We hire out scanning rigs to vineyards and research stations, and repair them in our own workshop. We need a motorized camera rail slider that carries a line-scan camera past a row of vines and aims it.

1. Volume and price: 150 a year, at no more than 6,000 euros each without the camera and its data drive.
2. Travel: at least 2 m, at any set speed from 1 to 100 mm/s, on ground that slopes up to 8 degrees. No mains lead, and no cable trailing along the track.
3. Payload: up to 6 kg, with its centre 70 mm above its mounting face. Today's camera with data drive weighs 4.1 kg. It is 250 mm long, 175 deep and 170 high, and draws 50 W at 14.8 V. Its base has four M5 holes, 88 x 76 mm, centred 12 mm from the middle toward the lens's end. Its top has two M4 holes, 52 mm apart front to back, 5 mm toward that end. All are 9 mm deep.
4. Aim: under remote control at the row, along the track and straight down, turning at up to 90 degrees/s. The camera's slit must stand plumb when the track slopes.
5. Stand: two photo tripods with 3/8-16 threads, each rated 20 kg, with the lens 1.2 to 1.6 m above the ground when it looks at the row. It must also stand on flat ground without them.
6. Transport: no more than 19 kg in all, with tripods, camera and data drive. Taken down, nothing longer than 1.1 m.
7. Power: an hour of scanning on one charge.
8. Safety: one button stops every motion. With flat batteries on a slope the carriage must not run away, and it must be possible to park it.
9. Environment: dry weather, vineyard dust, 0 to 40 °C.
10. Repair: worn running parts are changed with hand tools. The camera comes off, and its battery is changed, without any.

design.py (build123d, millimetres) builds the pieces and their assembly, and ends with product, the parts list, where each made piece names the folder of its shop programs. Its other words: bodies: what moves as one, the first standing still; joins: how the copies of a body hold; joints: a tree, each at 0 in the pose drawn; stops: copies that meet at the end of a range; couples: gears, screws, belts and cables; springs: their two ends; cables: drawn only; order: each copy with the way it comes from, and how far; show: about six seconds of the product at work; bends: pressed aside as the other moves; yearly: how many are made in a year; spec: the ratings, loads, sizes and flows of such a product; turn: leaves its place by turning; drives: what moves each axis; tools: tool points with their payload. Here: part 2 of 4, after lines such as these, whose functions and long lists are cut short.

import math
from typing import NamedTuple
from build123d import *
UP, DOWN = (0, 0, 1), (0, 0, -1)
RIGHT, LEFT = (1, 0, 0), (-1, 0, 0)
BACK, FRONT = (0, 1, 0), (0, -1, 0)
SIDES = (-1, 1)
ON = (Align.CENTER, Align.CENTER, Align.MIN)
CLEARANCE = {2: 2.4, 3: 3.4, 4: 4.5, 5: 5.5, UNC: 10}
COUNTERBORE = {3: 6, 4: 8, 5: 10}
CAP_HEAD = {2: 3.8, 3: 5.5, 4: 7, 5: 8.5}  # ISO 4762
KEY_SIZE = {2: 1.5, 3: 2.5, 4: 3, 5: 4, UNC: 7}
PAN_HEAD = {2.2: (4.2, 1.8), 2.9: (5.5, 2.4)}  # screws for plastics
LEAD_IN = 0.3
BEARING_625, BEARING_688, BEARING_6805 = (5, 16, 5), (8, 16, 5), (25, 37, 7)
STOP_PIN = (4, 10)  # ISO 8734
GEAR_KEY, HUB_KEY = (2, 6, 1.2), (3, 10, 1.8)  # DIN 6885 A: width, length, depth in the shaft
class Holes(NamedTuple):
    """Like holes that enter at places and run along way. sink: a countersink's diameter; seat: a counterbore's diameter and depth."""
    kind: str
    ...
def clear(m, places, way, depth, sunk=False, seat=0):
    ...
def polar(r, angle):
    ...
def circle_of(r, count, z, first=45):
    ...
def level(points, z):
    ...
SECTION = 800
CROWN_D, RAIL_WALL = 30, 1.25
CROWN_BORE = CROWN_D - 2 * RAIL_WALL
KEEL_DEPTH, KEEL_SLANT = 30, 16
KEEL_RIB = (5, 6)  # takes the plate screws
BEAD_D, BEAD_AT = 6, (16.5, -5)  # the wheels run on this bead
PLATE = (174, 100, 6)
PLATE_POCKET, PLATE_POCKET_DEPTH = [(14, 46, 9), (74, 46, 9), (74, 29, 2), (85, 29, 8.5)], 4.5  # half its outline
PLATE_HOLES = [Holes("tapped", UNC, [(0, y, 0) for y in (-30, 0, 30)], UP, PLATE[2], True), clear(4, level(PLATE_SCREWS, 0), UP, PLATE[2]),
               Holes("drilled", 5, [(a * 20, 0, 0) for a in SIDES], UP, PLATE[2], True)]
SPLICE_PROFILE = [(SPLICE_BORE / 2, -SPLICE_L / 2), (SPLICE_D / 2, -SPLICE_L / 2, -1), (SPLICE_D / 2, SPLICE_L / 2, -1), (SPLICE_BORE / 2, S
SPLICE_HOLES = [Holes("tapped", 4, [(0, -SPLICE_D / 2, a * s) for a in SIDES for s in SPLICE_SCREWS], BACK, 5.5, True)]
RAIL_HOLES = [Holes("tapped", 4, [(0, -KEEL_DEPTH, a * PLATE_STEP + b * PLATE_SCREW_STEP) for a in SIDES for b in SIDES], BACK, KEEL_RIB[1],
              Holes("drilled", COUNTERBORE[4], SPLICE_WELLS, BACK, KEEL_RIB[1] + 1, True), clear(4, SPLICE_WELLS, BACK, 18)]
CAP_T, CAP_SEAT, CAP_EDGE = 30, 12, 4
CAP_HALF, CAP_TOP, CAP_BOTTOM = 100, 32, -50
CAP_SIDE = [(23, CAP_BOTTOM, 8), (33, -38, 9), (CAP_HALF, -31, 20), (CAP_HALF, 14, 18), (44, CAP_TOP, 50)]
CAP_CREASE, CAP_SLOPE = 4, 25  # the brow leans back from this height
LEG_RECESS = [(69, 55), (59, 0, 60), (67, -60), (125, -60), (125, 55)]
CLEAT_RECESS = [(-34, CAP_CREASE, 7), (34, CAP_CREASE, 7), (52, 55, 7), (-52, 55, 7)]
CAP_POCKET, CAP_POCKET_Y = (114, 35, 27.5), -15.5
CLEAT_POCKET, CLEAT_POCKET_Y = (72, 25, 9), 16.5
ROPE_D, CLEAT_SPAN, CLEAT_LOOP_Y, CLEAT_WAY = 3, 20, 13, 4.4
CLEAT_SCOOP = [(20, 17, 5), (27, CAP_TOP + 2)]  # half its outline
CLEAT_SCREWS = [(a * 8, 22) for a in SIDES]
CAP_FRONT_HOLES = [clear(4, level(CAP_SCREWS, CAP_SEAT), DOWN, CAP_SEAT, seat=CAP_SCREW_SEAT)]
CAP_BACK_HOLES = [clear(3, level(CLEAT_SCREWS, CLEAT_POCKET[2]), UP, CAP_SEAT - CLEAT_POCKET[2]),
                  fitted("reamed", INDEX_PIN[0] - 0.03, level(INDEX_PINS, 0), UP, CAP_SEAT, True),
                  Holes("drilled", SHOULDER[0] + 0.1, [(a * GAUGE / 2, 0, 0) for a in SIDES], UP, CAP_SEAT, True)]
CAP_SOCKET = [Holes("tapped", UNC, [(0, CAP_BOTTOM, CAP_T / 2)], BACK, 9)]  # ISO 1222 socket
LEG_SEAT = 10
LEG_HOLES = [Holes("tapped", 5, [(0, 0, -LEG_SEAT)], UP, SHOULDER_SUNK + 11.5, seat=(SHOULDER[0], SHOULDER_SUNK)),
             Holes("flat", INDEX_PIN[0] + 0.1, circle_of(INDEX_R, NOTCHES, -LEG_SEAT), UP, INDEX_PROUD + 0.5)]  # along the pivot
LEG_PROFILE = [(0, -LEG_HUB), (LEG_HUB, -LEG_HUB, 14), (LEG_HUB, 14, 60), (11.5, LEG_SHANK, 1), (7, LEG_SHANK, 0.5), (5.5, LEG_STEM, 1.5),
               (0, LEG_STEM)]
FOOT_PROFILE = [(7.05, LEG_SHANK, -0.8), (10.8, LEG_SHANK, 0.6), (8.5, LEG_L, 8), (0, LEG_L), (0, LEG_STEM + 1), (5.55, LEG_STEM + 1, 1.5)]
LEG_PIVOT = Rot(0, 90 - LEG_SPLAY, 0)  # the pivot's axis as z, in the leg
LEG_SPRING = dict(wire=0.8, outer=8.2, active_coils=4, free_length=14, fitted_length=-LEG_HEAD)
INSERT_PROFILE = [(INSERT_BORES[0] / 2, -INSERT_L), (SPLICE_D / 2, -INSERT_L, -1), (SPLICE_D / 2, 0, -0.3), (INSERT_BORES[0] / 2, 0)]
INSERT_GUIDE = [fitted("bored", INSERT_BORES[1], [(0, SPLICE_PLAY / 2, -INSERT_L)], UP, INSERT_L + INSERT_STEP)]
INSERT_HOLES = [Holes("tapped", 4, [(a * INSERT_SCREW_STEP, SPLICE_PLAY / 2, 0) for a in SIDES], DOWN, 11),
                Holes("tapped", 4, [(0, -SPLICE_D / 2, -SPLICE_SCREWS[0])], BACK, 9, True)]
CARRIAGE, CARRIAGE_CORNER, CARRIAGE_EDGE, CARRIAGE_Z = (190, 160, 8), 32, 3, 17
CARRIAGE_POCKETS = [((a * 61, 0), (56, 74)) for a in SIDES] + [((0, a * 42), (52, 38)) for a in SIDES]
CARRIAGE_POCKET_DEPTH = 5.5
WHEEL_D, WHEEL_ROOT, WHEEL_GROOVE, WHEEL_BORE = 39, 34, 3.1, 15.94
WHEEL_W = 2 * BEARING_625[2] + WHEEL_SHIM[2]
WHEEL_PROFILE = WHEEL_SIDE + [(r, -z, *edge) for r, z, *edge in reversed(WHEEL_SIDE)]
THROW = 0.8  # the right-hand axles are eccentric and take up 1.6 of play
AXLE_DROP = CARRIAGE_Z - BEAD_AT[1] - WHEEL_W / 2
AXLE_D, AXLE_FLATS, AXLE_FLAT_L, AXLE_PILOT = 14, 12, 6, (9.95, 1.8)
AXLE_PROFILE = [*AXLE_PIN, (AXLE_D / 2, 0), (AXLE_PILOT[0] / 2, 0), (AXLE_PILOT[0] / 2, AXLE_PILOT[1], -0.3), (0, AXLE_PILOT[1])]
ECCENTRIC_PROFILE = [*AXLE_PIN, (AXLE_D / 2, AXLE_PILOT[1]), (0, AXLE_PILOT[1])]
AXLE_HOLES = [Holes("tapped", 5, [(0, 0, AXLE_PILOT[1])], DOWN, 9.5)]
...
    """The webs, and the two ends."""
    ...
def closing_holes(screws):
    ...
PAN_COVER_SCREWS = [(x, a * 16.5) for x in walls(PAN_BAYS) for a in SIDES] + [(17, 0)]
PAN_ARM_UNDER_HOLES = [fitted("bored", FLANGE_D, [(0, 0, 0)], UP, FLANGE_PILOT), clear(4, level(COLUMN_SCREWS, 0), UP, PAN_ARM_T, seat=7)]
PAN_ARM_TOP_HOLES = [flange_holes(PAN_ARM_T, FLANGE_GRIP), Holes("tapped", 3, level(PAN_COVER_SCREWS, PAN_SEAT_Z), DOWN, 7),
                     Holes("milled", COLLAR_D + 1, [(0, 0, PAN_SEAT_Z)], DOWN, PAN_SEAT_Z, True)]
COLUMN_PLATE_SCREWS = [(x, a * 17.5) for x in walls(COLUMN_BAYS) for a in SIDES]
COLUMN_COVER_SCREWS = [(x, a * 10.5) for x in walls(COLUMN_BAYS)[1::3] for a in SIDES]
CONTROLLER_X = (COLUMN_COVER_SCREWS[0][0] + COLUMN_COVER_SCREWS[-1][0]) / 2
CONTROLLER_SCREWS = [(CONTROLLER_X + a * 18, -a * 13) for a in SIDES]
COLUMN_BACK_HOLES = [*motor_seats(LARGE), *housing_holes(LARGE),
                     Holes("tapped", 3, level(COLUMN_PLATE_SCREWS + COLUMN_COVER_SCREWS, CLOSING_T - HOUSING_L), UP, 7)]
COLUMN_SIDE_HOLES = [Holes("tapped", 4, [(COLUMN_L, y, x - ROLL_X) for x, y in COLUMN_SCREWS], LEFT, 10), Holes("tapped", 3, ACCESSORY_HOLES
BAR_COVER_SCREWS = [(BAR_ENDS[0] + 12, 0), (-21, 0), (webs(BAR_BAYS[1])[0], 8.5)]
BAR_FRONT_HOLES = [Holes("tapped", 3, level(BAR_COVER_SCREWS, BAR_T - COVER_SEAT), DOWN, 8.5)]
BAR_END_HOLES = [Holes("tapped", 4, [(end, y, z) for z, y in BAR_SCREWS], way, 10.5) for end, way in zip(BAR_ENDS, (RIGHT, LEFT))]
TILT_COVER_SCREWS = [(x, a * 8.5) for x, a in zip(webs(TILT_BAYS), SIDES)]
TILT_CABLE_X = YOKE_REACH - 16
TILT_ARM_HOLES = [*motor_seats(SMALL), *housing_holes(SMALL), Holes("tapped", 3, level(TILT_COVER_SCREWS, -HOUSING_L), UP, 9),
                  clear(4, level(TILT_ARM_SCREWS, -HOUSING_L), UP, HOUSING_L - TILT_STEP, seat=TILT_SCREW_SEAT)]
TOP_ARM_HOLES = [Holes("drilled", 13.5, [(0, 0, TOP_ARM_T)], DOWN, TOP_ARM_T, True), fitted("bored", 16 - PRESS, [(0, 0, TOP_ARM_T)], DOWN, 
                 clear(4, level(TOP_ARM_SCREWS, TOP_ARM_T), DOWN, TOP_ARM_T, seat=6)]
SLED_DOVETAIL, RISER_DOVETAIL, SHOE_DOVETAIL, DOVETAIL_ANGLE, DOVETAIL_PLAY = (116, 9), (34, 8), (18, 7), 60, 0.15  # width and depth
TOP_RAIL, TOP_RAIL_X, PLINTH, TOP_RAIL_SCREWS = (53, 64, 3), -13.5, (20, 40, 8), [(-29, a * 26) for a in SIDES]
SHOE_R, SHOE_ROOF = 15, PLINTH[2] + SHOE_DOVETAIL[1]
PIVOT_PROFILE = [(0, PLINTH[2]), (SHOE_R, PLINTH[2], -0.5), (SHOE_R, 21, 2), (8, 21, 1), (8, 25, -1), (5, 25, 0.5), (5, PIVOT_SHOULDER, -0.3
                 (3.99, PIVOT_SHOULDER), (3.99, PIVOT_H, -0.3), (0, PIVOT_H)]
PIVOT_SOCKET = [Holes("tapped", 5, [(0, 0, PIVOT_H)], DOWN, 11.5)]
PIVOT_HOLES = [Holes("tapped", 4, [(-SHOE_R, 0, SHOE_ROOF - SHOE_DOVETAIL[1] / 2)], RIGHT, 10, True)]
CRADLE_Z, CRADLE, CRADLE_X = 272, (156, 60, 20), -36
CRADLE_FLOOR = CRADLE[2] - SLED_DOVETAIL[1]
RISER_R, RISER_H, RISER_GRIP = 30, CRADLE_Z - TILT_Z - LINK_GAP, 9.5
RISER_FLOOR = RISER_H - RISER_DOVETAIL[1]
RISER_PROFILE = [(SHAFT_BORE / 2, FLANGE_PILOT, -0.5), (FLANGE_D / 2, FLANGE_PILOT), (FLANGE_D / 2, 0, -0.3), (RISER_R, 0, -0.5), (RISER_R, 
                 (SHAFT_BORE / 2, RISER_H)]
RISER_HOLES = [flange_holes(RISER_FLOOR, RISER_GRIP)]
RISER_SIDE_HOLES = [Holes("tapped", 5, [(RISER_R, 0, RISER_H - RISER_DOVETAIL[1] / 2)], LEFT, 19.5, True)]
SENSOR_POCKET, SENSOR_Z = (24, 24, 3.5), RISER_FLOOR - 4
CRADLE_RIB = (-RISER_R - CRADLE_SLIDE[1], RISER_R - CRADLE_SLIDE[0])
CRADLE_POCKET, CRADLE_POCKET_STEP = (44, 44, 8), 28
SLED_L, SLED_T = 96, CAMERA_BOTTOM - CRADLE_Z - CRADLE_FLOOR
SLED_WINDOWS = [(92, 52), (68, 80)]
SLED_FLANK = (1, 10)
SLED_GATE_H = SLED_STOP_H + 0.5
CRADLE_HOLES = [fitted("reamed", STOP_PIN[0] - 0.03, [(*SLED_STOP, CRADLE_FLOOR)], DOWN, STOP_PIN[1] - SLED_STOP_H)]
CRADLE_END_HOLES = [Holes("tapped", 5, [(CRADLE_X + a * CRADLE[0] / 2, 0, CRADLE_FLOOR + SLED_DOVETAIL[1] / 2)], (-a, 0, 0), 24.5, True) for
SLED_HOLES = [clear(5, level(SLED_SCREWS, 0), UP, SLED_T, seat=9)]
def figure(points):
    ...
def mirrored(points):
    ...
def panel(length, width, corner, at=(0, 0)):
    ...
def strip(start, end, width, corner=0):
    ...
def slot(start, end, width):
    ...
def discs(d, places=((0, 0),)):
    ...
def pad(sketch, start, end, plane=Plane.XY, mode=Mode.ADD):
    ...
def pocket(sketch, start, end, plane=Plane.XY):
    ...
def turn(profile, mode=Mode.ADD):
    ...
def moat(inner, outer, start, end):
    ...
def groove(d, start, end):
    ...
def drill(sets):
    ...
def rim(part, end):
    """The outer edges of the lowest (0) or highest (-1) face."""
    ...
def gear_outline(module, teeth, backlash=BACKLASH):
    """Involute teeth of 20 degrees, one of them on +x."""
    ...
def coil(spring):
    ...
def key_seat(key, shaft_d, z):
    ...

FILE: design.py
# Track

def rail_section():
    """x points to the middle of the track."""
    r, wall = CROWN_D / 2, RAIL_WALL

    def slant(radius, y):
        cos, sin = polar(1, KEEL_SLANT)
        return -(radius + y * sin) / cos, y

    keel = figure([polar(r, 180 + KEEL_SLANT), (*slant(r, -KEEL_DEPTH), 3), (r, -KEEL_DEPTH, 1), (r, 0)])
    hollow = figure([slant(r - wall, -8), (*slant(r - wall, KEEL_RIB[1] - KEEL_DEPTH), 1), (KEEL_RIB[0], KEEL_RIB[1] - KEEL_DEPTH, 1),
                     (KEEL_RIB[0], wall - KEEL_DEPTH, 1), (r - wall, wall - KEEL_DEPTH, 1), (r - wall, -10, 0.8)])
    with BuildSketch() as sketch:
        add(keel)
        add(hollow, mode=Mode.SUBTRACT)
        Circle(r)
        with Locations(BEAD_AT):
            Circle(BEAD_D / 2)
        Circle(CROWN_BORE / 2, mode=Mode.SUBTRACT)
    return sketch.sketch


def make_rail():
    with BuildPart() as rail:
        pad(rail_section(), -SECTION / 2, SECTION / 2)
        drill(RAIL_HOLES)
    return rail.part


def make_splice():
    with BuildPart() as splice:
        turn(SPLICE_PROFILE)
        drill(SPLICE_HOLES)
    return splice.part


def make_rail_insert():
    with BuildPart() as insert:
        turn(INSERT_PROFILE)
        drill(INSERT_GUIDE + INSERT_HOLES)
    return insert.part


def cross_plate_outline():
    return panel(*PLATE[:2], 8)


def cross_plate_pockets():
    right = [(x, -y, r) for x, y, r in PLATE_POCKET] + PLATE_POCKET[::-1]
    return [figure(mirrored(right)), figure(right)]


def make_cross_plate():
    with BuildPart() as plate:
        pad(cross_plate_outline(), 0, PLATE[2])
        for sketch in cross_plate_pockets():
            pocket(sketch, 0, PLATE_POCKET_DEPTH)
        drill(PLATE_HOLES)
    return plate.part


def cap_outline():
    return figure(CAP_SIDE + mirrored(CAP_SIDE))


def cap_middle():
    """What stands proud between the legs."""
    outline, recesses = cap_outline(), [figure(LEG_RECESS), figure(mirrored(LEG_RECESS))]
    with BuildSketch() as sketch:
        add(outline)
        add(recesses, mode=Mode.SUBTRACT)
        fillet([v for v in sketch.vertices() if abs(v.X) > LEG_RECESS[1][0] + 3], 7)
    return sketch.sketch


def cap_brow(proud=0):
    return Plane((0, CAP_CREASE, CAP_T + proud), RIGHT, (0, *polar(1, 90 - CAP_SLOPE)))


def cap_pockets():
    return [(panel(*size[:2], 8, (0, y)), size[2]) for size, y in ((CAP_POCKET, CAP_POCKET_Y), (CLEAT_POCKET, CLEAT_POCKET_Y))]


def make_end_cap():
    with BuildPart() as cap:
        pad(cap_outline(), 0, CAP_SEAT)
        pad(cap_middle(), CAP_SEAT, CAP_T)
        fillet(rim(cap, -1), CAP_EDGE)
        fillet(rim(cap, 0), CAP_EDGE / 2)
        split(bisect_by=cap_brow(), keep=Keep.BOTTOM)
        pocket(figure(CLEAT_RECESS), CAP_SEAT, CAP_T)
        for sketch, depth in cap_pockets():
            pocket(sketch, 0, depth)
        drill(CAP_FRONT_HOLES + CAP_BACK_HOLES + CAP_SOCKET)
    return cap.part


def make_rope_cleat():
    """The rope goes down one side of the bridge, up the other, and is hitched to itself."""
    side = [(33.7, CAP_CREASE + 0.3, 7), (43.3, CAP_TOP - 0.5, 2)]
    with BuildPart(mode=Mode.PRIVATE) as scoop:
        pad(figure(CLEAT_SCOOP + mirrored(CLEAT_SCOOP)), CAP_SEAT, CAP_T + 2)
        split(bisect_by=cap_brow(), keep=Keep.TOP)
    with BuildPart() as cleat:
        pad(figure(side + mirrored(side)), CAP_SEAT, CAP_T + 2)
        split(bisect_by=cap_brow(1), keep=Keep.BOTTOM)
        fillet(cleat.faces().sort_by(Axis.Z)[-1].edges(), 1.5)
        add(scoop.part, mode=Mode.SUBTRACT)
        for way, mode in ((CLEAT_WAY, Mode.SUBTRACT), (-CLEAT_WAY, Mode.ADD)):
            loop = [(CLEAT_SPAN + way / 2, CLEAT_LOOP_Y - way / 2, 10 + way / 2), (CLEAT_SPAN + way / 2, CAP_TOP - 0.5)]
            pad(figure(loop + mirrored(loop)), CAP_SEAT, CAP_SEAT + CLEAT_WAY, mode=mode)
        pocket(discs(2.3, CLEAT_SCREWS), CAP_SEAT, CAP_SEAT + 8)
    return cleat.part


def make_leg():
    with BuildPart() as leg:
        turn(LEG_PROFILE)
        split(bisect_by=Plane(LEG_PIVOT).offset(-LEG_SEAT), keep=Keep.TOP)
        with Locations(LEG_PIVOT):
            drill(LEG_HOLES)
    return leg.part


def make_foot():
    with BuildPart() as foot:
        turn(FOOT_PROFILE)
    return foot.part


def make_leg_spring():
    return coil(LEG_SPRING)


# Carriage

def hatch_outline(gap=0):
    return Pos(0, BATTERY_Y) * slot(-HATCH[0] / 2 - gap, HATCH[0] / 2 + gap, HATCH[1] + 2 * gap)


def battery_window():
    return hatch_outline(1)


def carriage_pockets():
    return [panel(*size, 8, at) for at, size in CARRIAGE_POCKETS]


def make_carriage_plate():
    with BuildPart() as plate:
        pad(panel(*CARRIAGE[:2], CARRIAGE_CORNER), 0, CARRIAGE[2])
        fillet(rim(plate, -1), CARRIAGE_EDGE)
        for sketch in carriage_pockets():
            pocket(sketch, 0, CARRIAGE_POCKET_DEPTH)
        pocket(battery_window(), 0, CARRIAGE[2])
        drill(CARRIAGE_TOP_HOLES + CARRIAGE_UNDER_HOLES)
    return plate.part


def make_wheel():
    with BuildPart() as wheel:
        turn(WHEEL_PROFILE)
        Torus(WHEEL_ROOT / 2 + WHEEL_GROOVE, WHEEL_GROOVE, mode=Mode.SUBTRACT)
    return wheel.part


def make_wheel_axle():
    with BuildPart() as axle:
        turn(AXLE_PROFILE)
        drill(AXLE_HOLES)
    return axle.part


def spanner_flats():
    return [panel(4, AXLE_D, 0, (a * (AXLE_FLATS / 2 + 2), 0)) for a in SIDES]


def make_eccentric_axle():
    with BuildPart() as axle:
        turn(ECCENTRIC_PROFILE)
        split(bisect_by=Plane.XY, keep=Keep.BOTTOM)
        pad(discs(AXLE_PILOT[0], [(0, THROW)]), 0, AXLE_PILOT[1])
        chamfer(rim(axle, -1), LEAD_IN)
        for flat in spanner_flats():
            pocket(flat, -AXLE_FLAT_L, 0)
        drill(ECCENTRIC_HOLES)
    return axle.part


def make_wheel_apron():
    length, width, height = APRON
    with BuildPart() as apron:
        pad(panel(length, width, 10), -height, 0)
        fillet(rim(apron, 0), 3)
        pocket(panel(length - 2 * APRON_WALL, width - 2 * APRON_WALL, 10 - APRON_WALL), APRON_WALL - height, 0)
        pocket(discs(WHEEL_D + 4, WHEELS), -AXLE_DROP - WHEEL_W - 1.5, 0)
        pocket(battery_window(), -height, 0)
        pocket(discs(20), -height, 0)  # for the drive unit's screw
        pad(discs(12, APRON_SCREWS), APRON_WALL - height, 0)
        drill([Holes("drilled", CLEARANCE[3], level(APRON_SCREWS, -height), UP, height, True, 0, (8, height - 3))])
    return apron.part


def make_brake_knob():
    with BuildPart() as knob:
        turn(BRAKE_PROFILE)
        groove(*BRAKE_RELIEF)
    return knob.part


# Drive unit

CAPSTAN_PLANE = Plane((0, CAPSTAN_Y, SEAM), BACK, LEFT)
PORT_PLANE = Plane((0, 0, SEAM), RIGHT, FRONT)
DISPLAY_PLANE = Plane(DISPLAY_AT, LEFT, BACK)
SWITCH_PLANES = [Plane((*polar(SWITCH_R, angle), SWITCH_Z), UP, (*polar(1, angle), 0)) for angle in (JOYSTICK_ANGLE, STOP_ANGLE)]


def barrel(inset=0):
    """The drive unit's body, or the room that lies inset within it."""
    line = [(r - inset, z) for r, z in BARREL]
    with BuildPart(mode=Mode.PRIVATE) as body:
        with BuildSketch(Plane.XZ):
            with BuildLine():
                ThreePointArc(*line[:3])
                ThreePointArc(*line[2:])
                Polyline(line[-1], (0, SHELL_TOP), (0, BASE_T), line[0])
            make_face()
        revolve(axis=Axis.Z)
    return body.part


def shell():
    """Both shells in one, with the capstan's recess, the release button's guide and the port's opening."""
    scoop = [(13, 0)]
    with BuildPart(mode=Mode.PRIVATE) as lining:
        pad(discs(2 * CASE_R + 3.6), COVER_FACE + 0.3, BARREL_R + 1, CAPSTAN_PLANE)
        pad(discs(33, scoop), 47.5, BARREL_R + 1, CAPSTAN_PLANE)
        pad(strip(CASE_R, 29, 11), COVER_FACE + 0.3, BARREL_R + 1, CAPSTAN_PLANE)
        add(barrel(1), mode=Mode.INTERSECT)
    with BuildPart(mode=Mode.PRIVATE) as body:
        pad(discs(2 * CASE_R + 3.6), CASE_BACK - 2, COVER_FACE + 1, CAPSTAN_PLANE)
        chamfer(body.edges().filter_by(GeomType.CIRCLE), 0.8)
        add(barrel())
        add(barrel(SHELL_WALL), mode=Mode.SUBTRACT)
        add(lining.part)
        pad(discs(2 * BARREL[0][0] - 0.4), BASE_T, BASE_T + FLOOR_T)
        pocket(discs(2 * CASE_R + 0.6), CASE_BACK - 0.3, BARREL_R + 1, CAPSTAN_PLANE)
        pocket(discs(30, scoop), 49, BARREL_R + 1, CAPSTAN_PLANE)
        pocket(strip(CAGE_R, SPRING_X + 3.3, 6.6), COVER_FACE, 46, CAPSTAN_PLANE)
        pocket(strip(CAGE_R, SPRING_X + 0.3, 6.6), 46, 50, CAPSTAN_PLANE)
        pocket(Rot(0, 0, MARK_ANGLE) * strip(CASE_R, CASE_R + 0.3 + MARK[1], MARK[0]), COVER_FACE - 6, BARREL_R, CAPSTAN_PLANE)
        pocket(slot(-PORT[0] / 2, PORT[0] / 2, PORT[1]), 42.4, BARREL_R + 1, PORT_PLANE)
    return body.part


def case_footprint(gap):
    return panel(CASE_FACE - CASE_BACK + 2 * gap, CASE_END + 2 * gap, 0, (-(CASE_FACE + CASE_BACK) / 2, CAPSTAN_Y + CASE_END / 2))


def battery_outline(gap=BATTERY_PLAY):
    x, y, key = BATTERY[0] / 2 + gap, BATTERY[1] / 2 + gap, BATTERY_KEY + gap / 2
    return Pos(0, BATTERY_Y) * figure([(*at, BATTERY_CORNER + gap) for at in ((-x, -y), (x, -y), (x, y), (key - x, y), (-x, y - key))])


def make_lower_shell():
    inner, floor = BARREL_R - SHELL_WALL, BASE_T + FLOOR_T
    lip = figure([(inner - 1.6, SEAM - 3), (inner + 0.6, SEAM - 3), (inner + 0.6, SEAM), (inner - 0.3, SEAM), (inner - 0.4, SEAM + 2), (inner - 1.6, SEAM + 2)])
    with BuildPart(mode=Mode.PRIVATE) as bosses:
        pad(discs(5.5, PORT_SCREWS), BASE_T + 1, PORT_BOARD_Z)
        add(barrel(1), mode=Mode.INTERSECT)
    with BuildPart() as lower:
        add(shell())
        split(bisect_by=Plane.XY.offset(SEAM), keep=Keep.BOTTOM)
        revolve(Plane.XZ.rotated((0, 0, -50)) * lip, Axis.Z, 205)
        pad(battery_outline(BATTERY_PLAY + 1.2), floor, BAY_TOP)
        pocket(battery_outline(), BASE_T, BAY_TOP)
        add(bosses.part)
        pocket(discs(1.7, PORT_SCREWS), PORT_BOARD_Z - 6.5, PORT_BOARD_Z)
        pocket(discs(19.6), BASE_T, floor)
        pocket(discs(POST_D + 0.4, POSTS), BASE_T, floor + 2)
        pocket(case_footprint(0.3), BASE_T, floor + 1)
        pocket(discs(8, [(-BATTERY[0] / 2, CAPSTAN_Y + CASE_END)]), floor, BAY_TOP)  # the bay is open at the gear case
        pocket(discs(CLEARANCE[3], FLOOR_SCREWS + HATCH_SCREWS), BASE_T, floor)
    return lower.part


def make_upper_shell():
    with BuildPart(mode=Mode.PRIVATE) as brow:
        pad(figure(BROW), *BROW_Z)
        pad(panel(46, BROW_Z[1] - BROW_Z[0], 3, (0, sum(BROW_Z) / 2 - DISPLAY_AT[2])), -10, 5, DISPLAY_PLANE, Mode.INTERSECT)
    with BuildPart() as upper:
        add(shell())
        split(bisect_by=Plane.XY.offset(SEAM), keep=Keep.TOP)
        add(brow.part)
        pocket(panel(DISPLAY[0] + 0.6, DISPLAY[1] + 0.6, 0), -10, 0, DISPLAY_PLANE)
        pocket(panel(*DISPLAY_WINDOW, 1.5), 0, 3, DISPLAY_PLANE)
        for plane in SWITCH_PLANES:
            pad(panel(11.4, 11.4, 1), -2, 1.6, plane)
            pocket(panel(SWITCH[0] + 0.4, SWITCH[1] + 0.4, 0), -3, 0, plane)
            pocket(discs(7), 0, 5, plane)
        for x, y in MAIN_SCREWS:
            pad(slot(38.8, 52, 6.4), MAIN_BOARD_Z - 6, MAIN_BOARD_Z, Plane((0, 0, 0), (x, y, 0), UP))
        pocket(discs(1.7, MAIN_SCREWS), MAIN_BOARD_Z - 6, MAIN_BOARD_Z)
    return upper.part


def make_port_insert():
    length, height = PORT
    with BuildPart(mode=Mode.PRIVATE) as room:
        add(barrel(4))
        split(bisect_by=PORT_PLANE.offset(-PORT_BACK), keep=Keep.BOTTOM)
    with BuildPart(mode=Mode.PRIVATE) as flange:
        pad(slot(-length / 2 - 1.5, length / 2 + 1.5, height + 2.4), 42.6, BARREL_R, PORT_PLANE)
        add(barrel(SHELL_WALL + 0.15), mode=Mode.INTERSECT)
    with BuildPart() as insert:
        pad(slot(0.15 - length / 2, length / 2 - 0.15, height - 0.3), 42.6, BARREL_R, PORT_PLANE)
        add(barrel(0.6), mode=Mode.INTERSECT)
        add(flange.part)
        add(room.part, mode=Mode.SUBTRACT)
        pocket(slot(1.4 - length / 2, length / 2 - 1.4, height - 2.8), -PORT_FACE, BARREL_R, PORT_PLANE)
        pocket(discs(JACK_D, [(JACK_X, 0)]), 45, BARREL_R, PORT_PLANE)
        pocket(slot(USB_X - USB[0] / 2, USB_X + USB[0] / 2, USB[1]), 45, BARREL_R, PORT_PLANE)
    return insert.part


def make_drive_base():
    with BuildPart() as base:
        turn(BASE_PROFILE)
        pocket(hatch_outline(BATTERY_PLAY), 0, HATCH_SEAT)
        pocket(battery_outline(), 0, BASE_T)
        drill(BASE_SOCKET + BASE_HOLES)
    return base.part


def make_battery_hatch():
    with BuildPart() as hatch:
        pad(hatch_outline(), 0, HATCH[2])
        drill(HATCH_HOLES)
    return hatch.part

def make_post():
    with BuildPart() as post:
        turn(POST_PROFILE)
        drill(POST_HOLES)
    return post.part


def make_top_plate():
    with BuildPart() as lid:
        turn(LID_PROFILE)
        split(bisect_by=Plane((0, LID_FLAT, 0), z_dir=BACK), keep=Keep.BOTTOM)
        drill(LID_HOLES)
    return lid.part


def make_top_pad():
    with BuildPart() as rubber:
        pad(discs(PAD_D), 0, DRIVE_H - PAD_Z)
        for at, d in PAD_HOLES:
            pocket(discs(d, [at]), 0, DRIVE_H - PAD_Z)
    return rubber.part


def make_stud():
    with BuildPart() as stud:
        turn(STUD_PROFILE)
        groove(*STUD_RELIEF)
    return stud.part


def case_outline(foot):
    with BuildSketch() as sketch:
        Circle(CASE_R)
        Rectangle(CASE_END, 2 * CASE_R, align=(Align.MIN, Align.CENTER))
        if foot:
            add(figure([(0, 0), (CASE_END, 0), (CASE_END, SEAM - BASE_T), (8, SEAM - BASE_T), (2.5, CASE_R, 7), (0, CASE_R)]))
        fillet(sketch.vertices().group_by(Axis.X)[-1], 2)
    return sketch.sketch


def gear_room():
    with BuildSketch() as sketch:
        Circle(GEAR_ROOM / 2)
        with Locations((MOTOR_X, 0)):
            RectangleRounded(PINION_ROOM, PINION_ROOM, 4.5)
    return sketch.sketch


def make_gear_case():
    with BuildPart() as case:
        pad(case_outline(foot=True), CASE_BACK, CASE_FACE)
        pocket(gear_room(), CASE_FLOOR, CASE_FACE)
        drill(CASE_FACE_HOLES + CASE_BACK_HOLES + CASE_FOOT_HOLES)
    return case.part


def make_gear_cover():
    with BuildPart() as cover:
        pad(case_outline(foot=False), CASE_FACE, COVER_FACE)
        drill(COVER_HOLES)
    return cover.part


def d_section(d, across):
    with BuildSketch() as sketch:
        Circle(d / 2)
        with Locations((across, 0)):
            Rectangle(d, d, mode=Mode.SUBTRACT)
    return sketch.sketch


def make_pinion():
    with BuildPart() as pinion:
        turn(PINION_PROFILE)
        pad(gear_outline(MODULE, PINION_TEETH), CASE_FLOOR, CASE_FACE, mode=Mode.INTERSECT)
        pocket(d_section(*PINION_BORE), CASE_FLOOR, CASE_FACE)
    return pinion.part


def make_gear_wheel():
    with BuildPart() as gear:
        turn(GEAR_PROFILE)
        pad(gear_outline(MODULE, GEAR_TEETH), CASE_BACK, COVER_FACE, mode=Mode.INTERSECT)
        pocket(strip(0, GEAR_KEYWAY, GEAR_KEY[0]), CASE_BACK, COVER_FACE)
    return gear.part


def point_teeth(cuts):
    """A V along each cut leaves the teeth with a ridge that turns the drum into mesh."""
    for start, end in cuts:
        way = Vector(end) - Vector(start)
        pocket(figure([(0, 0), (2, 2), (-2, 2)]), 0, way.length, Plane(start, Vector(way.X, way.Y, -way.Z).cross(way), way))


def make_stub_shaft():
    with BuildPart() as shaft:
        turn(STUB_PROFILE)
        pad(gear_outline(MODULE, STUB_TEETH), 0, STUB_Z[1] + 1, mode=Mode.INTERSECT)
        point_teeth(STUB_POINTS)
        groove(*CLIP_GROOVE)
        key_seat(GEAR_KEY, BEARING_688[0], GEAR_KEY_Z)
    return shaft.part


def lug_shapes(play=0, turn_by=0):
    """The three bayonet lugs, or the room that they sweep."""
    short = math.degrees(play / (NECK_D / 2)) * bool(turn_by)  # the ends of a track stop its lug
    arcs = [Edge.make_circle(NECK_D / 2, start_angle=at - span / 2 - turn_by + short, end_angle=at + span / 2 - short) for at, span in LUGS]
    with BuildSketch() as sketch:
        for arc in arcs:
            SlotArc(arc, LUG_W + 2 * play)
    return sketch.sketch


def lug_gates():
    return Rot(0, 0, -BAYONET_TURN) * lug_shapes(LUG_PLAY)


def latch_notch():
    return slot(LATCH_X - 1.8, CASE_R + 4, LATCH_W + 0.6)


def make_bayonet_ring():
    with BuildPart() as ring:
        turn(RING_PROFILE)
        pocket(lug_shapes(LUG_PLAY, BAYONET_TURN), COVER_FACE, COVER_FACE + LUG_TRACK)
        pocket(lug_gates(), COVER_FACE, RING_FACE)
        pocket(latch_notch(), COVER_FACE, RING_FACE)
        drill(RING_HOLES)
    return ring.part


def radial(angle, z):
    """A plane through the z axis that looks outward at angle; its y is along the axis."""
    return Plane((0, 0, z), (*polar(1, angle + 90), 0), (*polar(1, angle), 0))


CAGE_PIN_PLANES = [radial(angle, (RING_FACE + CAGE_BASE) / 2).offset(CAGE_R - CAGE_PIN[1]) for angle in CAGE_PINS]


def rope_ramp(outside):
    """Lifts the arriving rope by one lead in a turn, so that the turns slide along the drum and none rides over the next."""
    top, inside = ROPE_Z[0] - ROPE_D / 2 - RAMP_GAP, DRUM_D / 2 + RAMP_GAP
    section = Plane.XZ * figure([(inside, top - 4), (outside, top - 4), (outside, top), (inside, top)])
    with BuildPart(mode=Mode.PRIVATE) as ramp:
        sweep(section, Edge.make_helix(ROPE_LEAD, ROPE_LEAD * RAMP_ARC / 360, ROPE_R, (0, 0, top), lefthand=True), is_frenet=True)
        split(bisect_by=Plane.XY.offset(CAGE_BASE - 0.5))
    return Rot(0, 0, 90) * ramp.part


def make_cage():
    with BuildPart() as cage:
        turn(CAGE_PROFILE)
        for angle in CAGE_WINDOWS:
            extrude(radial(angle, sum(ROPE_Z) / 2).offset(CAGE_R) * panel(*CAGE_WINDOW, 2.5), 5, (*polar(-1, angle), 0), taper=WINDOW_BEVEL, mode=Mode.SUBTRACT)
        for a, z in zip(SIDES, ROPE_Z):  # the two rope channels, their mouths rounded toward the middle of the track
            pocket(slot(ROPE_R - 2.5, CAGE_R + 4, CHANNEL_W), -3, CAGE_R, Plane((0, 0, z), BACK, (a, 0, 0)))
            pocket(figure([(a * x, *rest) for x, *rest in CHANNEL_MOUTH]), -CAGE_R, ROPE_D / 2 - ROPE_R, Plane((0, 0, z), RIGHT, FRONT))
        pocket(panel(MARK[0], CAGE_BASE - RING_FACE, 0), CAGE_R - MARK[1], CAGE_R, radial(MARK_ANGLE + BAYONET_TURN, (RING_FACE + CAGE_BASE) / 2))
        add(Pos(0, 0, sum(ROPE_Z)) * Rot(0, 180, 0) * rope_ramp(CAGE_BORE / 2 + 0.5))
        for plane in CAGE_PIN_PLANES:
            pocket(discs(CAGE_PIN[0] + 0.15), 0, CAGE_PIN[1] + 1, plane)
        pocket(strip(LATCH_X - 1, CASE_R, LATCH_W + 0.4), RING_FACE, RING_FACE + 1.5)
    return cage.part


def make_cage_base():
    with BuildPart() as base:
        pad(discs(CAGE_BORE - 0.2), RING_FACE, CAGE_BASE)
        chamfer(rim(base, -1), LEAD_IN)
        add(rope_ramp(CAGE_BORE / 2 - 0.6))
        pad(discs(NECK_D), COVER_FACE + LUG_PLAY, RING_FACE)
        pad(lug_shapes(), COVER_FACE + LUG_PLAY, COVER_FACE + LUG_TRACK - LUG_PLAY)
        pocket(discs(NECK_BORE), COVER_FACE, CAGE_BASE)
        for plane in CAGE_PIN_PLANES:
            pocket(discs(CAGE_PIN[0] + 0.15), -0.5, CAGE_PIN[1], plane)
    return base.part


def drum_spline():
    """Corners of the inner teeth that slide over the stub."""
    step = 360 / STUB_TEETH
    return [polar(r, (k + share) * step) for k in range(STUB_TEETH)
            for r, share in ((8.05, -0.37), (8.8, -0.29), (9.8, -0.12), (9.8, 0.12), (8.8, 0.29), (8.05, 0.37))]


def make_drum():
    with BuildPart() as drum:
        turn(DRUM_PROFILE)
        pad(gear_outline(RIB_MODULE, DRUM_RIBS, 0), CAGE_BASE, CAGE_ROOF, mode=Mode.INTERSECT)
        pocket(figure(drum_spline()), CAGE_BASE, CAGE_ROOF)
        point_teeth(DRUM_POINTS)
    return drum.part


def make_release_button():
    back = COVER_FACE + RELEASE
    with BuildPart() as button:
        pad(strip(CAGE_R + 0.6, 25.5, 7, 1.5), 57.5, 62)  # head
        fillet(rim(button, -1), 1)
        pad(strip(CAGE_R + 0.6, SPRING_X, 6), RING_FACE + RELEASE + 0.4, 57.5)  # stem
        pad(strip(SPRING_X - 3, SPRING_X + 3, 6), back, 46)  # slider
        pad(strip(LATCH_X, SPRING_X - 3, LATCH_W), back, RING_FACE + 1.2)  # tooth that locks the cage
        pocket(discs(3.7, [(SPRING_X, 0)]), back, COVER_FACE - 1 + SPRING["fitted_length"])
    return button.part


def make_release_spring():
    return coil(SPRING)


def main_board_outline():
    """The board lies with its parts downward, so its x is the unit's -x."""
    with BuildSketch() as sketch:
        Circle(MAIN_BOARD_R)
        with Locations((0, MAIN_BOARD_FLAT + 10)):
            Rectangle(2 * MAIN_BOARD_R, 20, mode=Mode.SUBTRACT)
        with Locations(*mirrored(POSTS)):
            Circle(POST_D / 2 + 0.7, mode=Mode.SUBTRACT)
        with Locations(DOWEL_AT):
            Circle(DOWEL[0] / 2, mode=Mode.SUBTRACT)
    return sketch.sketch


def make_main_board():
    with BuildPart() as board:
        pad(main_board_outline(), 0, BOARD_T)
        pocket(discs(BOARD_HOLE, mirrored(MAIN_SCREWS)), 0, BOARD_T)
    return board.part


def make_port_board():
    with BuildPart() as board:
        pad(figure(PORT_BOARD), 0, BOARD_T)
        pocket(discs(BOARD_HOLE, PORT_SCREWS), 0, BOARD_T)
    return board.part


# Gimbal motors

def make_motor_shaft():
    with BuildPart() as shaft:
        turn(SHAFT_PROFILE)
        groove(*SHAFT_RELIEF)
        key_seat(HUB_KEY, BEARING_6805[0], HUB_KEY_Z)
        drill(SHAFT_HOLES)
    return shaft.part


def rotor_hub(motor):
    with BuildPart() as hub:
        turn(hub_profile(motor))
        pocket(strip(0, HUB_KEYWAY, HUB_KEY[0]), -HOUSING_L, 0)
    return hub.part


def make_large_hub():
    return rotor_hub(LARGE)


def make_small_hub():
    return rotor_hub(SMALL)


def end_shield(motor):
    with BuildPart() as shield:
        turn(shield_profile(motor))
        drill(shield_holes(motor))
    return shield.part


def make_large_shield():
    return end_shield(LARGE)


def make_small_shield():
    return end_shield(SMALL)


def make_encoder_nut():
    with BuildPart() as nut:
        turn(NUT_PROFILE)
        drill(NUT_HOLES)
    return nut.part


def make_ring_fork():
    """It lies under one of the driver's screws, and holds the slip ring's spindle by its flats."""
    foot, bridge, top = DRIVER_Z - FORK_FOOT, DRIVER_Z - FORK_FOOT - 1.6, SPINDLE_END + 3
    side = [(5, top), (5, bridge), (21.8, bridge), (21.8, foot), (27, foot), (27, DRIVER_Z), (DRIVER[0] / 2, DRIVER_Z), (DRIVER[0] / 2, foot), (6.5, foot),
            (6.5, top)]
    with BuildPart() as fork:
        pad(discs(SHAFT_BORE - 2), SPINDLE_END, top)
        pocket(panel(SPINDLE[1] + 0.2, 20, 1, (0, SPINDLE[0] / 2 + 0.3 - 10)), SPINDLE_END, top)
        pad(figure(side), -2.5, 2.5, Plane.YZ)
        pocket(discs(CLEARANCE[2], DRIVER_BOLTS[1:]), foot, DRIVER_Z)
    return fork.part


def stop_groove(ends, shaft_turn=0):
    """The arc that the stop pin sweeps between the ends of a range."""
    short = math.degrees((STOP_GROOVE[0] - STOP_PIN[0]) / 2 / STOP_R)
    arc = Edge.make_circle(STOP_R, start_angle=180 + shaft_turn + ends[0] + short, end_angle=180 + shaft_turn + ends[1] - short)
    with BuildSketch() as sketch:
        SlotArc(arc, STOP_GROOVE[0])
    return sketch.sketch


# Gimbal base

def make_stud_nut():
    with BuildPart() as nut:
        turn(STUD_NUT_PROFILE)
        pad(hexagon(NUT_FLATS), ADAPTER_Z, MOUNT_Z, mode=Mode.INTERSECT)
    return nut.part


def dowel_slot():
    return Rot(0, 0, 90) * slot(DOWEL_AT[1] - DOWEL[1] / 2 - 0.5, 40, DOWEL[1] + 0.05)


def make_gimbal_adapter():
    with BuildPart() as adapter:
        turn(ADAPTER_PROFILE)
        pocket(dowel_slot(), ADAPTER_Z, ADAPTER_Z + ADAPTER_SLOT)
        drill(ADAPTER_HOLES)
    return adapter.part


def mount_notch():
    return strip(27, 50, PLUG_WAY, BAY_CORNER)


def make_gimbal_mount():
    with BuildPart() as mount:
        turn(MOUNT_PROFILE)
        pocket(mount_notch(), -SHIELD_BACK - MOUNT_NOTCH, -SHIELD_BACK)
        drill(MOUNT_HOLES)
    return mount.part


def make_pan_housing():
    with BuildPart() as housing:
        turn(PAN_HOUSING_PROFILE)
        moat(*winding_room(LARGE))
        drill(PAN_HOUSING_HOLES)
    return housing.part


ROCKER_PLANE = Plane(ROCKER_AT, BACK, RIGHT)


def shroud_outline(reach):
    """The square, and what reaches out behind it for the pack."""
    with BuildSketch() as sketch:
        RectangleRounded(SHROUD, SHROUD, SHROUD_CORNER)
        RectangleRounded(HOOD_W, SHROUD / 2 + reach, 4, align=(Align.CENTER, Align.MIN))
    return sketch.sketch


def plug_gate(gap):
    return panel(PACK_PLUG[0] + 2 * gap, SHROUD_WALL, 0, (PACK_PLUG_X, (SHROUD - SHROUD_WALL) / 2))


def make_shroud():
    inside, floor = SHROUD - 2 * SHROUD_WALL, SHROUD_Z[0]
    with BuildPart() as shroud:
        pad(shroud_outline(PACK[1]), *SHROUD_Z)
        fillet(rim(shroud, -1), 3)
        split(bisect_by=Plane.ZX.offset(SHROUD / 2 + HOOD_L), keep=Keep.BOTTOM)
        pocket(panel(inside, inside, SHROUD_CORNER - SHROUD_WALL), floor, 0)
        pocket(panel(PACK[0] + 2 * PACK_PLAY, HOOD_L, 0, (0, (SHROUD + HOOD_L) / 2)), floor, floor + PACK[2] + PACK_PLAY)
        pocket(plug_gate(PACK_PLAY), floor, PACK_PLUG_Z + PACK_PLUG[2] / 2 + PACK_PLAY)
        pad(discs(9, TRAY_SCREWS), floor, floor + 11)
        pocket(discs(TRAY_INSERT[1], TRAY_SCREWS), floor, floor + 11)
        pocket(panel(19.2, 12.9, 0), -SHROUD_WALL, 0, ROCKER_PLANE)
        pocket(discs(FLANGE_D + 2), 0, SHROUD_Z[1])
        drill([clear(3, [(x, y, SHROUD_Z[1]) for x, y, z in SHROUD_SCREWS], DOWN, SHROUD_Z[1], sunk=True)])
    return shroud.part


def make_battery_tray():
    top = SHROUD_Z[0]
    with BuildPart() as tray:
        pad(shroud_outline(PACK[1]), top - SHROUD_WALL, top)
        fillet(rim(tray, 0), 1.2)
        pad(plug_gate(0), top, POWER_BOARD_Z + BOARD_T - PACK_PLAY)
        pad(discs(5.5, POWER_SCREWS), top, POWER_BOARD_Z)
        pocket(discs(1.7, POWER_SCREWS), POWER_BOARD_Z - 5.5, POWER_BOARD_Z)
        pocket(panel(LINK_PLUG[0] + 1, LINK_PLUG[1] + 8, 1, POWER_PLUGS["link"]), top - SHROUD_WALL, top)
        pocket(discs(LARGE.housing + 0.6), top - SHROUD_WALL, top)
        pocket(discs(CLEARANCE[3], TRAY_SCREWS), top - SHROUD_WALL, top)
    return tray.part


def power_board_outline():
    """It lies on the tray, half round the motor."""
    edge = SHROUD / 2 - SHROUD_WALL - 0.7
    side = [(edge, POWER_BOARD_FROM, 1), (edge, 46.5, 1), (46.5, 46.5, 5), (46.5, edge, 1)]
    plate = figure(side + mirrored(side))
    with BuildSketch() as sketch:
        add(plate)
        Circle(LARGE.housing / 2 + 1.3, mode=Mode.SUBTRACT)
    return sketch.sketch


def make_power_board():
    with BuildPart() as board:
        pad(power_board_outline(), 0, BOARD_T)
        for hole, places in [(BOARD_HOLE, POWER_SCREWS), *POWER_PINS.values()]:
            pocket(discs(hole, places), 0, BOARD_T)
    return board.part


# Gimbal arms

def arm_outline(head, end, width):
    """A round head on a straight stem that runs along x to end."""
    stem = strip(min(end, 0), max(end, 0), width, 3)
    with BuildSketch() as sketch:
        Circle(head / 2)
        add(stem)
        fillet([v for v in sketch.vertices() if abs(abs(v.Y) - width / 2) < 0.01 and abs(v.X) < head / 2], 12)
    return sketch.sketch


def bay_outlines(bays):
    return [strip(a + WEB / 2, b - WEB / 2, bays[2], BAY_CORNER) for a, b in zip(walls(bays), walls(bays)[1:])]


def seat_outline(seat, gap=0):
    start, end, width = seat
    return strip(start + gap, end - gap, width - 2 * gap, BAY_CORNER - gap)


def pan_seat(gap=0):
    (back, wide), (front, _), (_, narrow), (nose, _) = PAN_SEAT
    side = [(back + gap, wide - gap, BAY_CORNER), (front - gap, wide - gap, BAY_CORNER), (front - gap, narrow - gap, 2), (nose - gap, narrow - gap, BAY_CORNER)]
    return figure([(x, -y, r) for x, y, r in side] + side[::-1])


def pan_groove():
    return strip(PAN_ARM_END + 2.5, 0, PLUG_WAY, BAY_CORNER)


def make_pan_arm():
    with BuildPart() as arm:
        pad(arm_outline(PAN_HUB_D, PAN_ARM_END, PAN_ARM_W), 0, PAN_ARM_T)
        chamfer(rim(arm, -1), REBATE)
        pocket(strip(PAN_ARM_END, ROLL_X, PAN_ARM_W), PAN_ARM_T - REBATE, PAN_ARM_T)
        pocket(pan_seat(), PAN_SEAT_Z, PAN_ARM_T)
        for sketch in bay_outlines(PAN_BAYS):
            pocket(sketch, PAN_ARM_T - PAN_BAYS[4], PAN_ARM_T)
        pocket(pan_groove(), PAN_GROOVE_Z, PAN_ARM_T)
        drill(PAN_ARM_UNDER_HOLES + PAN_ARM_TOP_HOLES)
    return arm.part


def pan_cover_outline():
    plate, tongue = pan_seat(CLOSING_GAP), strip(ROLL_X + CLOSING_GAP, PAN_BAYS[0], PLUG_WAY - 0.6)
    with BuildSketch() as sketch:
        add([plate, tongue])
    return sketch.sketch


def closing_plate(outline, screws, others=()):
    with BuildPart() as plate:
        pad(outline, 0, CLOSING_T)
        drill([*closing_holes(screws), *others])
    return plate.part


def make_pan_arm_cover():
    return closing_plate(pan_cover_outline(), PAN_COVER_SCREWS)


COLUMN_PLATE_HOLES = [clear(3, level(COLUMN_COVER_SCREWS, CLOSING_T), DOWN, CLOSING_T)]


def make_column_plate():
    return closing_plate(seat_outline(COLUMN_SEAT, CLOSING_GAP), COLUMN_PLATE_SCREWS, COLUMN_PLATE_HOLES)


def make_yoke_cover():
    with BuildPart() as cover:
        pad(seat_outline(BAR_SEAT, 0.25), 0, COVER_T)
        pocket(discs(CLEARANCE[3], BAR_COVER_SCREWS), 0, COVER_T)
    return cover.part


def column_groove():
    return strip(COLUMN_L - 13.5, COLUMN_L + 8, PLUG_WAY - 2, BAY_CORNER)


def make_roll_column():
    with BuildPart() as column:
        pad(arm_outline(LARGE.housing, COLUMN_L, PAN_ARM_W), -HOUSING_L, 0)
        fillet(rim(column, -1), COLUMN_EDGE)
        pocket(seat_outline(COLUMN_SEAT), -HOUSING_L, CLOSING_T - HOUSING_L)
        for sketch in bay_outlines(COLUMN_BAYS):
            pocket(sketch, -HOUSING_L, COLUMN_BAYS[4] - HOUSING_L)
        pocket(column_groove(), -HOUSING_L, GROOVE_DEPTH - HOUSING_L)
        drill(COLUMN_BACK_HOLES + COLUMN_SIDE_HOLES)
        moat(*winding_room(LARGE))
        pocket(stop_groove(ROLL_RANGE), -STOP_GROOVE[1], 0)
    return column.part


def tilt_groove():
    return slot(TILT_BAYS[0] + 20, TILT_CABLE_X + PLUG_WAY / 2, GROOVE_W)


def tilt_way():
    return slot(TILT_CABLE_X - PLUG_WAY / 2, TILT_CABLE_X + PLUG_WAY / 2, GROOVE_W)


def make_tilt_arm():
    with BuildPart() as arm:
        pad(arm_outline(SMALL.housing, YOKE_REACH, BAR_W), -HOUSING_L, -TILT_STEP)
        pad(discs(SMALL.housing), -TILT_STEP, 0)
        fillet(rim(arm, -1), BARREL_EDGE)
        pocket(strip(YOKE_REACH - BAR_T, YOKE_REACH, BAR_W), -TILT_STEP - REBATE, 0)
        for sketch in bay_outlines(TILT_BAYS):
            pocket(sketch, -HOUSING_L, TILT_BAYS[4] - HOUSING_L)
        pocket(tilt_groove(), -HOUSING_L, GROOVE_DEPTH - HOUSING_L)
        pocket(tilt_way(), -HOUSING_L, 0)
        drill(TILT_ARM_HOLES)
        moat(*winding_room(SMALL))
        pocket(stop_groove(TILT_RANGE, TILT_SHAFT_TURN), -STOP_GROOVE[1], 0)
    return arm.part

def motor_cover(motor, end, width, screws):
    """A dome over the driver, a duct for the leads, and a lid for the arm. The shield's screws stand free in its flutes."""
    r, side = motor.housing / 2, Plane.XZ
    flutes = housing_bolts(motor, -SHIELD_BACK) + dome_bolts(motor, -SHIELD_BACK - 3)
    with BuildPart(mode=Mode.PRIVATE) as room:
        turn([(0, -SHIELD_BACK), (0, 2 - DOME_BACK), (r - 4, 2 - DOME_BACK, 5), (r - 4, -SHIELD_BACK)])
        pocket(discs(9, flutes), -DOME_BACK, -SHIELD_BACK)
        pad(figure([(r - 16, -HOUSING_L), (r - 16, -41.4), (r + 2, -41.4, 8), (r + 23, -SHIELD_BACK), (r + 23, -HOUSING_L)]), -6, 6, side)
    with BuildPart(mode=Mode.PRIVATE) as cover:
        pad(arm_outline(motor.housing, end, width), -SHIELD_BACK, -HOUSING_L)
        pad(strip(r - 4, end, 2 * r), -SHIELD_BACK, -HOUSING_L, mode=Mode.INTERSECT)
        pocket(discs(motor.housing + 0.6), -SHIELD_BACK, -HOUSING_L)
        pad(figure([(r - 16, -SHIELD_BACK), (r - 16, -43.2), (r + 3, -43.2, 10), (r + 24.7, -35.5), (r + 24.7, -SHIELD_BACK)]), -8, 8, side)
        turn([(0, -SHIELD_BACK), (0, -DOME_BACK), (r, -DOME_BACK, 9), (r, -SHIELD_BACK)])
        add(room.part, mode=Mode.SUBTRACT)
        for x, y, z in flutes:
            pocket(slot(r - 6.2, r + 8, 6.4), -DOME_BACK, z, Plane((0, 0, 0), (x, y, 0), UP))
        pocket(discs(CLEARANCE[3], dome_bolts(motor, 0) + screws), -DOME_BACK, -HOUSING_L)
    return cover.part


def make_column_cover():
    with BuildPart() as cover:
        add(motor_cover(LARGE, COLUMN_L, PAN_ARM_W, COLUMN_COVER_SCREWS))
        for way in (strip(CASE_FROM - 6, COLUMN_L - 2.5, GROOVE_W, 1), panel(48, 17, 4, (COUPLING_AT[0], -5))):  # the leads lie on the column's plate
            pocket(way, -SHIELD_BACK, -HOUSING_L)
        pocket(slot(LOOP_Z[1] - LOOP_NOTCH / 2, -HOUSING_L, LOOP_NOTCH), 30, LARGE.housing / 2, Plane.ZX)
        pad(discs(5.5, CONTROLLER_SCREWS), -SHIELD_BACK - 8, -SHIELD_BACK)
        pocket(discs(1.7, CONTROLLER_SCREWS), -SHIELD_BACK - 8, -SHIELD_BACK)
    return cover.part


def make_controller_case():
    back = -SHIELD_BACK - CASE_DEPTH
    with BuildPart() as case:
        pad(strip(CASE_FROM, COLUMN_L, PAN_ARM_W, 4), back, -SHIELD_BACK)
        fillet(rim(case, 0), 2)
        pocket(strip(CASE_FROM + 2, COLUMN_L - 2, PAN_ARM_W - 4, 2), back + 2, -SHIELD_BACK)
        pad(discs(9.5, COLUMN_COVER_SCREWS), back + 2, -SHIELD_BACK)
        drill([Holes("drilled", CLEARANCE[3], level(COLUMN_COVER_SCREWS, back), UP, CASE_DEPTH, True, 0, (6.5, CASE_DEPTH - 3))])
        pocket(slot(LOOP_Z[0] - LOOP_NOTCH / 2, -HOUSING_L, LOOP_NOTCH), CASE_FROM, CASE_FROM + 2, Plane((0, 0, 0), UP, RIGHT))
        with Locations((CONTROLLER_X, 0, back)), GridLocations(6, 0, 6, 1):  # vents
            Box(2, 26, 2, align=ON, mode=Mode.SUBTRACT)
    return case.part


OUTLET_PLANE = Plane((OUTLET_X - OUTLET[0] / 2, 0, OUTLET_Z), BACK, LEFT)


def make_tilt_cover():
    length, width, depth = OUTLET
    with BuildPart() as cover:
        add(motor_cover(SMALL, YOKE_REACH, BAR_W, TILT_COVER_SCREWS))
        pad(panel(length, width, 4, (OUTLET_X, 0)), -SHIELD_BACK - depth, -SHIELD_BACK)
        fillet(rim(cover, 0), 2.5)
        pocket(panel(length - 4, width - 4, 2, (OUTLET_X, 0)), 2 - SHIELD_BACK - depth, -HOUSING_L)
        pocket(discs(8.2), -2, 0, OUTLET_PLANE)
    return cover.part


def bar_outline():
    stem = strip(*BAR_ENDS, BAR_W)
    with BuildSketch() as sketch:
        RectangleRounded(*BAR_HUB, 8)
        add(stem)
        fillet([v for v in sketch.vertices() if abs(abs(v.Y) - BAR_W / 2) < 0.01 and abs(v.X) < BAR_HUB[0]], 9)
    return sketch.sketch


def bar_groove():
    return slot(YOKE_SLIDE[1], BAR_ENDS[1] + GROOVE_W, GROOVE_W)


def bar_wings():
    return [panel(*BAR_WING[:2], 4.5, (0, a * BAR_WING_Y)) for a in SIDES]


def bar_guide(width, reach=0):
    """The room that something on the roll axis sweeps in the bar as the yoke slides."""
    return slot(YOKE_SLIDE[0] - reach - width / 2, YOKE_SLIDE[1] + reach + width / 2, width)


def bar_slots(width):
    x, y = FLANGE_BOLTS[-1]
    return [Pos(0, a * y) * bar_guide(width, x) for a in SIDES]


def make_yoke_bar():
    with BuildPart() as bar:
        pad(bar_outline(), 0, BAR_T)
        chamfer(rim(bar, 0) + rim(bar, -1), BAR_EDGE)
        pocket(seat_outline(BAR_SEAT), BAR_T - COVER_SEAT, BAR_T)
        for bays in BAR_BAYS:
            for sketch in bay_outlines(bays):
                pocket(sketch, BAR_T - bays[4], BAR_T)
        pocket(bar_groove(), BAR_T - BAR_GROOVE, BAR_T)
        for sketch in bar_wings():
            pocket(sketch, 0, BAR_WING[2])
        pocket(bar_guide(FLANGE_D), 0, FLANGE_PILOT)
        for sketch in [bar_guide(COLLAR_D + 1), *bar_slots(CLEARANCE[4])]:
            pocket(sketch, 0, BAR_T)
        for sketch in bar_slots(COUNTERBORE[4]):
            pocket(sketch, FLANGE_GRIP, BAR_T)
        drill(BAR_FRONT_HOLES + BAR_END_HOLES)
    return bar.part


def top_arm_outline():
    length, width = TOP_HEAD
    side = [(-YOKE_REACH, BAR_W / 2, 2), (width / 2 - length, BAR_W / 2, 10), (width / 2 - length + 7, width / 2, 8), (width / 2 + 3, width / 2, 14)]
    return figure([(x, -y, r) for x, y, r in side] + side[::-1])


def make_top_arm():
    with BuildPart() as arm:
        pad(top_arm_outline(), 0, TOP_ARM_T)
        chamfer(rim(arm, -1), BAR_EDGE)
        pocket(strip(-YOKE_REACH, BAR_T - YOKE_REACH, BAR_W), 0, REBATE)
        for sketch in bay_outlines(TOP_BAYS):
            pocket(sketch, 0, TOP_BAYS[4])
        drill(TOP_ARM_HOLES)
    return arm.part


# Cradle

def flank(dovetail, height, play=0):
    """Half a dovetail's width at that height over the floor of its slot."""
    return dovetail[0] / 2 - play - height / math.tan(math.radians(DOVETAIL_ANGLE))


def dovetail_mouth(dovetail):
    return 2 * flank(dovetail, dovetail[1] - 1)


def dovetail_slot(dovetail):
    depth, jaw = dovetail[1], dovetail_mouth(dovetail) / 2
    side = [(flank(dovetail, 0), 0), (jaw, depth - 1), (jaw, depth)]
    return figure(side + mirrored(side))


def dovetail_rib(dovetail):
    """It stays clear of the slot's floor, so that the clamp draws the wide shoulders together."""
    crest, root = (flank(dovetail, height, DOVETAIL_PLAY) for height in (1, dovetail[1]))
    side = [(crest, 2 * DOVETAIL_PLAY), (crest, 1), (root, dovetail[1])]
    return figure(side + mirrored(side))


def top_rail_slots():
    return [Pos(x, y) * slot(CRADLE_SLIDE[0] - CLEARANCE[4] / 2, CRADLE_SLIDE[1] + CLEARANCE[4] / 2, CLEARANCE[4]) for x, y in TOP_RAIL_SCREWS]


def top_rail_outline():
    return panel(*TOP_RAIL[:2], 5, (TOP_RAIL_X, 0))


def make_top_rail():
    with BuildPart() as rail:
        pad(top_rail_outline(), 0, TOP_RAIL[2])
        pad(panel(*PLINTH[:2], 0), TOP_RAIL[2], PLINTH[2])
        pad(dovetail_rib(SHOE_DOVETAIL), -PLINTH[1] / 2, PLINTH[1] / 2, Plane((0, 0, SHOE_ROOF), RIGHT, BACK))
        for sketch in top_rail_slots():
            pocket(sketch, 0, TOP_RAIL[2])
    return rail.part


def make_top_pivot():
    with BuildPart() as pivot:
        turn(PIVOT_PROFILE)
        pocket(dovetail_slot(SHOE_DOVETAIL), -SHOE_R, SHOE_R, Plane((0, 0, SHOE_ROOF), RIGHT, BACK))
        drill(PIVOT_SOCKET + PIVOT_HOLES)
    return pivot.part


def make_riser():
    with BuildPart() as riser:
        turn(RISER_PROFILE)
        pocket(dovetail_slot(RISER_DOVETAIL), -RISER_R, RISER_R, Plane((0, 0, RISER_FLOOR), RIGHT, FRONT))
        pocket(panel(*SENSOR_POCKET), SENSOR_Z, RISER_FLOOR)
        drill(RISER_HOLES + RISER_SIDE_HOLES)
    return riser.part


def cradle_pockets():
    return [panel(*CRADLE_POCKET[:2], 8, (CRADLE_X + a * CRADLE_POCKET_STEP, 0)) for a in SIDES]


def make_cradle():
    length, width, height = CRADLE
    with BuildPart() as cradle:
        pad(panel(length, width, 8, (CRADLE_X, 0)), 0, height)
        fillet(rim(cradle, 0), CRADLE_EDGE)
        pad(dovetail_rib(RISER_DOVETAIL), *CRADLE_RIB, Plane((0, 0, -RISER_DOVETAIL[1]), BACK, RIGHT))
        pocket(dovetail_slot(SLED_DOVETAIL), -width, width, Plane((CRADLE_X, 0, CRADLE_FLOOR), RIGHT, FRONT))
        for sketch in cradle_pockets():
            pocket(sketch, CRADLE_FLOOR - CRADLE_POCKET[2], CRADLE_FLOOR)
        drill(CRADLE_HOLES + CRADLE_END_HOLES)
    return cradle.part


def sled_gate():
    """The notch that passes over the cradle's stop pin."""
    return Rot(0, 0, -90) * slot(SLED_WINDOWS[1][1] / 2 - 5, SLED_L / 2 + 5, STOP_PIN[0] + 3)


def sled_window():
    with BuildSketch() as sketch:
        for size in SLED_WINDOWS:
            RectangleRounded(*size, 7)
    return sketch.sketch


def make_camera_plate():
    foot, neck = (flank(SLED_DOVETAIL, z, DOVETAIL_PLAY) for z in SLED_FLANK)
    side = [(foot, 0), (foot, SLED_FLANK[0]), (neck, SLED_FLANK[1]), (neck, SLED_T)]
    with BuildPart() as plate:
        pad(figure(side + mirrored(side)), -SLED_L / 2, SLED_L / 2, Plane.XZ)
        pocket(sled_window(), 0, SLED_T)
        pocket(sled_gate(), 0, SLED_GATE_H)
        drill(SLED_HOLES)
    return plate.part


# Standard parts

def shank(d, length):
    return [(d / 2, -length, -0.12 * d), (0, -length)]


def hexagon(across):
    with BuildSketch() as sketch:
        RegularPolygon(across / 2, 6, major_radius=False)
    return sketch.sketch


def socket_screw(d, head, length, key):
    top = head[0][1]
    with BuildPart() as screw:
        turn([(0, top), *head, *shank(d, length)])
        pocket(hexagon(key), top - 0.4 * d, top)
    return screw.part


def make_cap_screw(d, length):
    return socket_screw(d, [(CAP_HEAD[d] / 2, d, -0.1 * d), (CAP_HEAD[d] / 2, 0), (d / 2, 0)], length, KEY_SIZE[d])


def make_button_screw(d, length):
    return socket_screw(d, [(0.45 * d, 0.55 * d), (0.8 * d, 0.36 * d, 0.5 * d), (0.95 * d, 0.08 * d), (0.95 * d, 0), (d / 2, 0)], length, 0.6 * d)


def make_sunk_screw(d, length):
    return socket_screw(d, [(1.12 * d, 0), (d / 2, -0.62 * d)], length, 0.6 * d)


def make_tapping_screw(d, length):
    head, height = PAN_HEAD[d]
    with BuildPart() as screw:
        turn([(0, height), (head / 2, height, height / 2), (head / 2, 0), (d / 2, 0), (d / 2, 0.8 * d - length), (0.1 * d, -length), (0, -length)])
        for size in ((d, 0.2 * d), (0.2 * d, d)):
            pocket(panel(*size, 0), height / 2, height)
    return screw.part


def make_thumb_screw(d, length, collar):
    """Its head is to DIN 464."""
    top = collar + 0.8 * d
    with BuildPart() as screw:
        turn([(0, top), (2 * d, top, -0.5), (2 * d, collar, -0.5), (d, collar), (d, 0), (d / 2, 0), *shank(d, length)])
        pocket(discs(0.9, circle_of(2 * d, 6 * d, 0)), collar, top)
    return screw.part


def make_set_screw(d, length, tip):
    with BuildPart() as screw:
        turn([(0, 0), (d / 2, 0, -0.1 * d), (d / 2, -length, (tip - d) / 2), (0, -length)])
        pocket(hexagon(d / 2), -0.6 * d, 0)
    return screw.part


def make_wave_washer():
    """Three waves, drawn 0.1 into the lip and the ring that it presses apart."""
    bore, d, thickness, height = WAVE_WASHER
    middle = (height - thickness) / 2
    edges = [Edge.make_spline([(*polar(size / 2, angle), middle + polar(middle + 0.1, 3 * angle)[0]) for angle in range(0, 360, 10)], periodic=True)
             for size in (bore, d)]
    with BuildPart() as washer:
        extrude(Face.make_surface_from_curves(*edges), thickness, UP)
    return washer.part
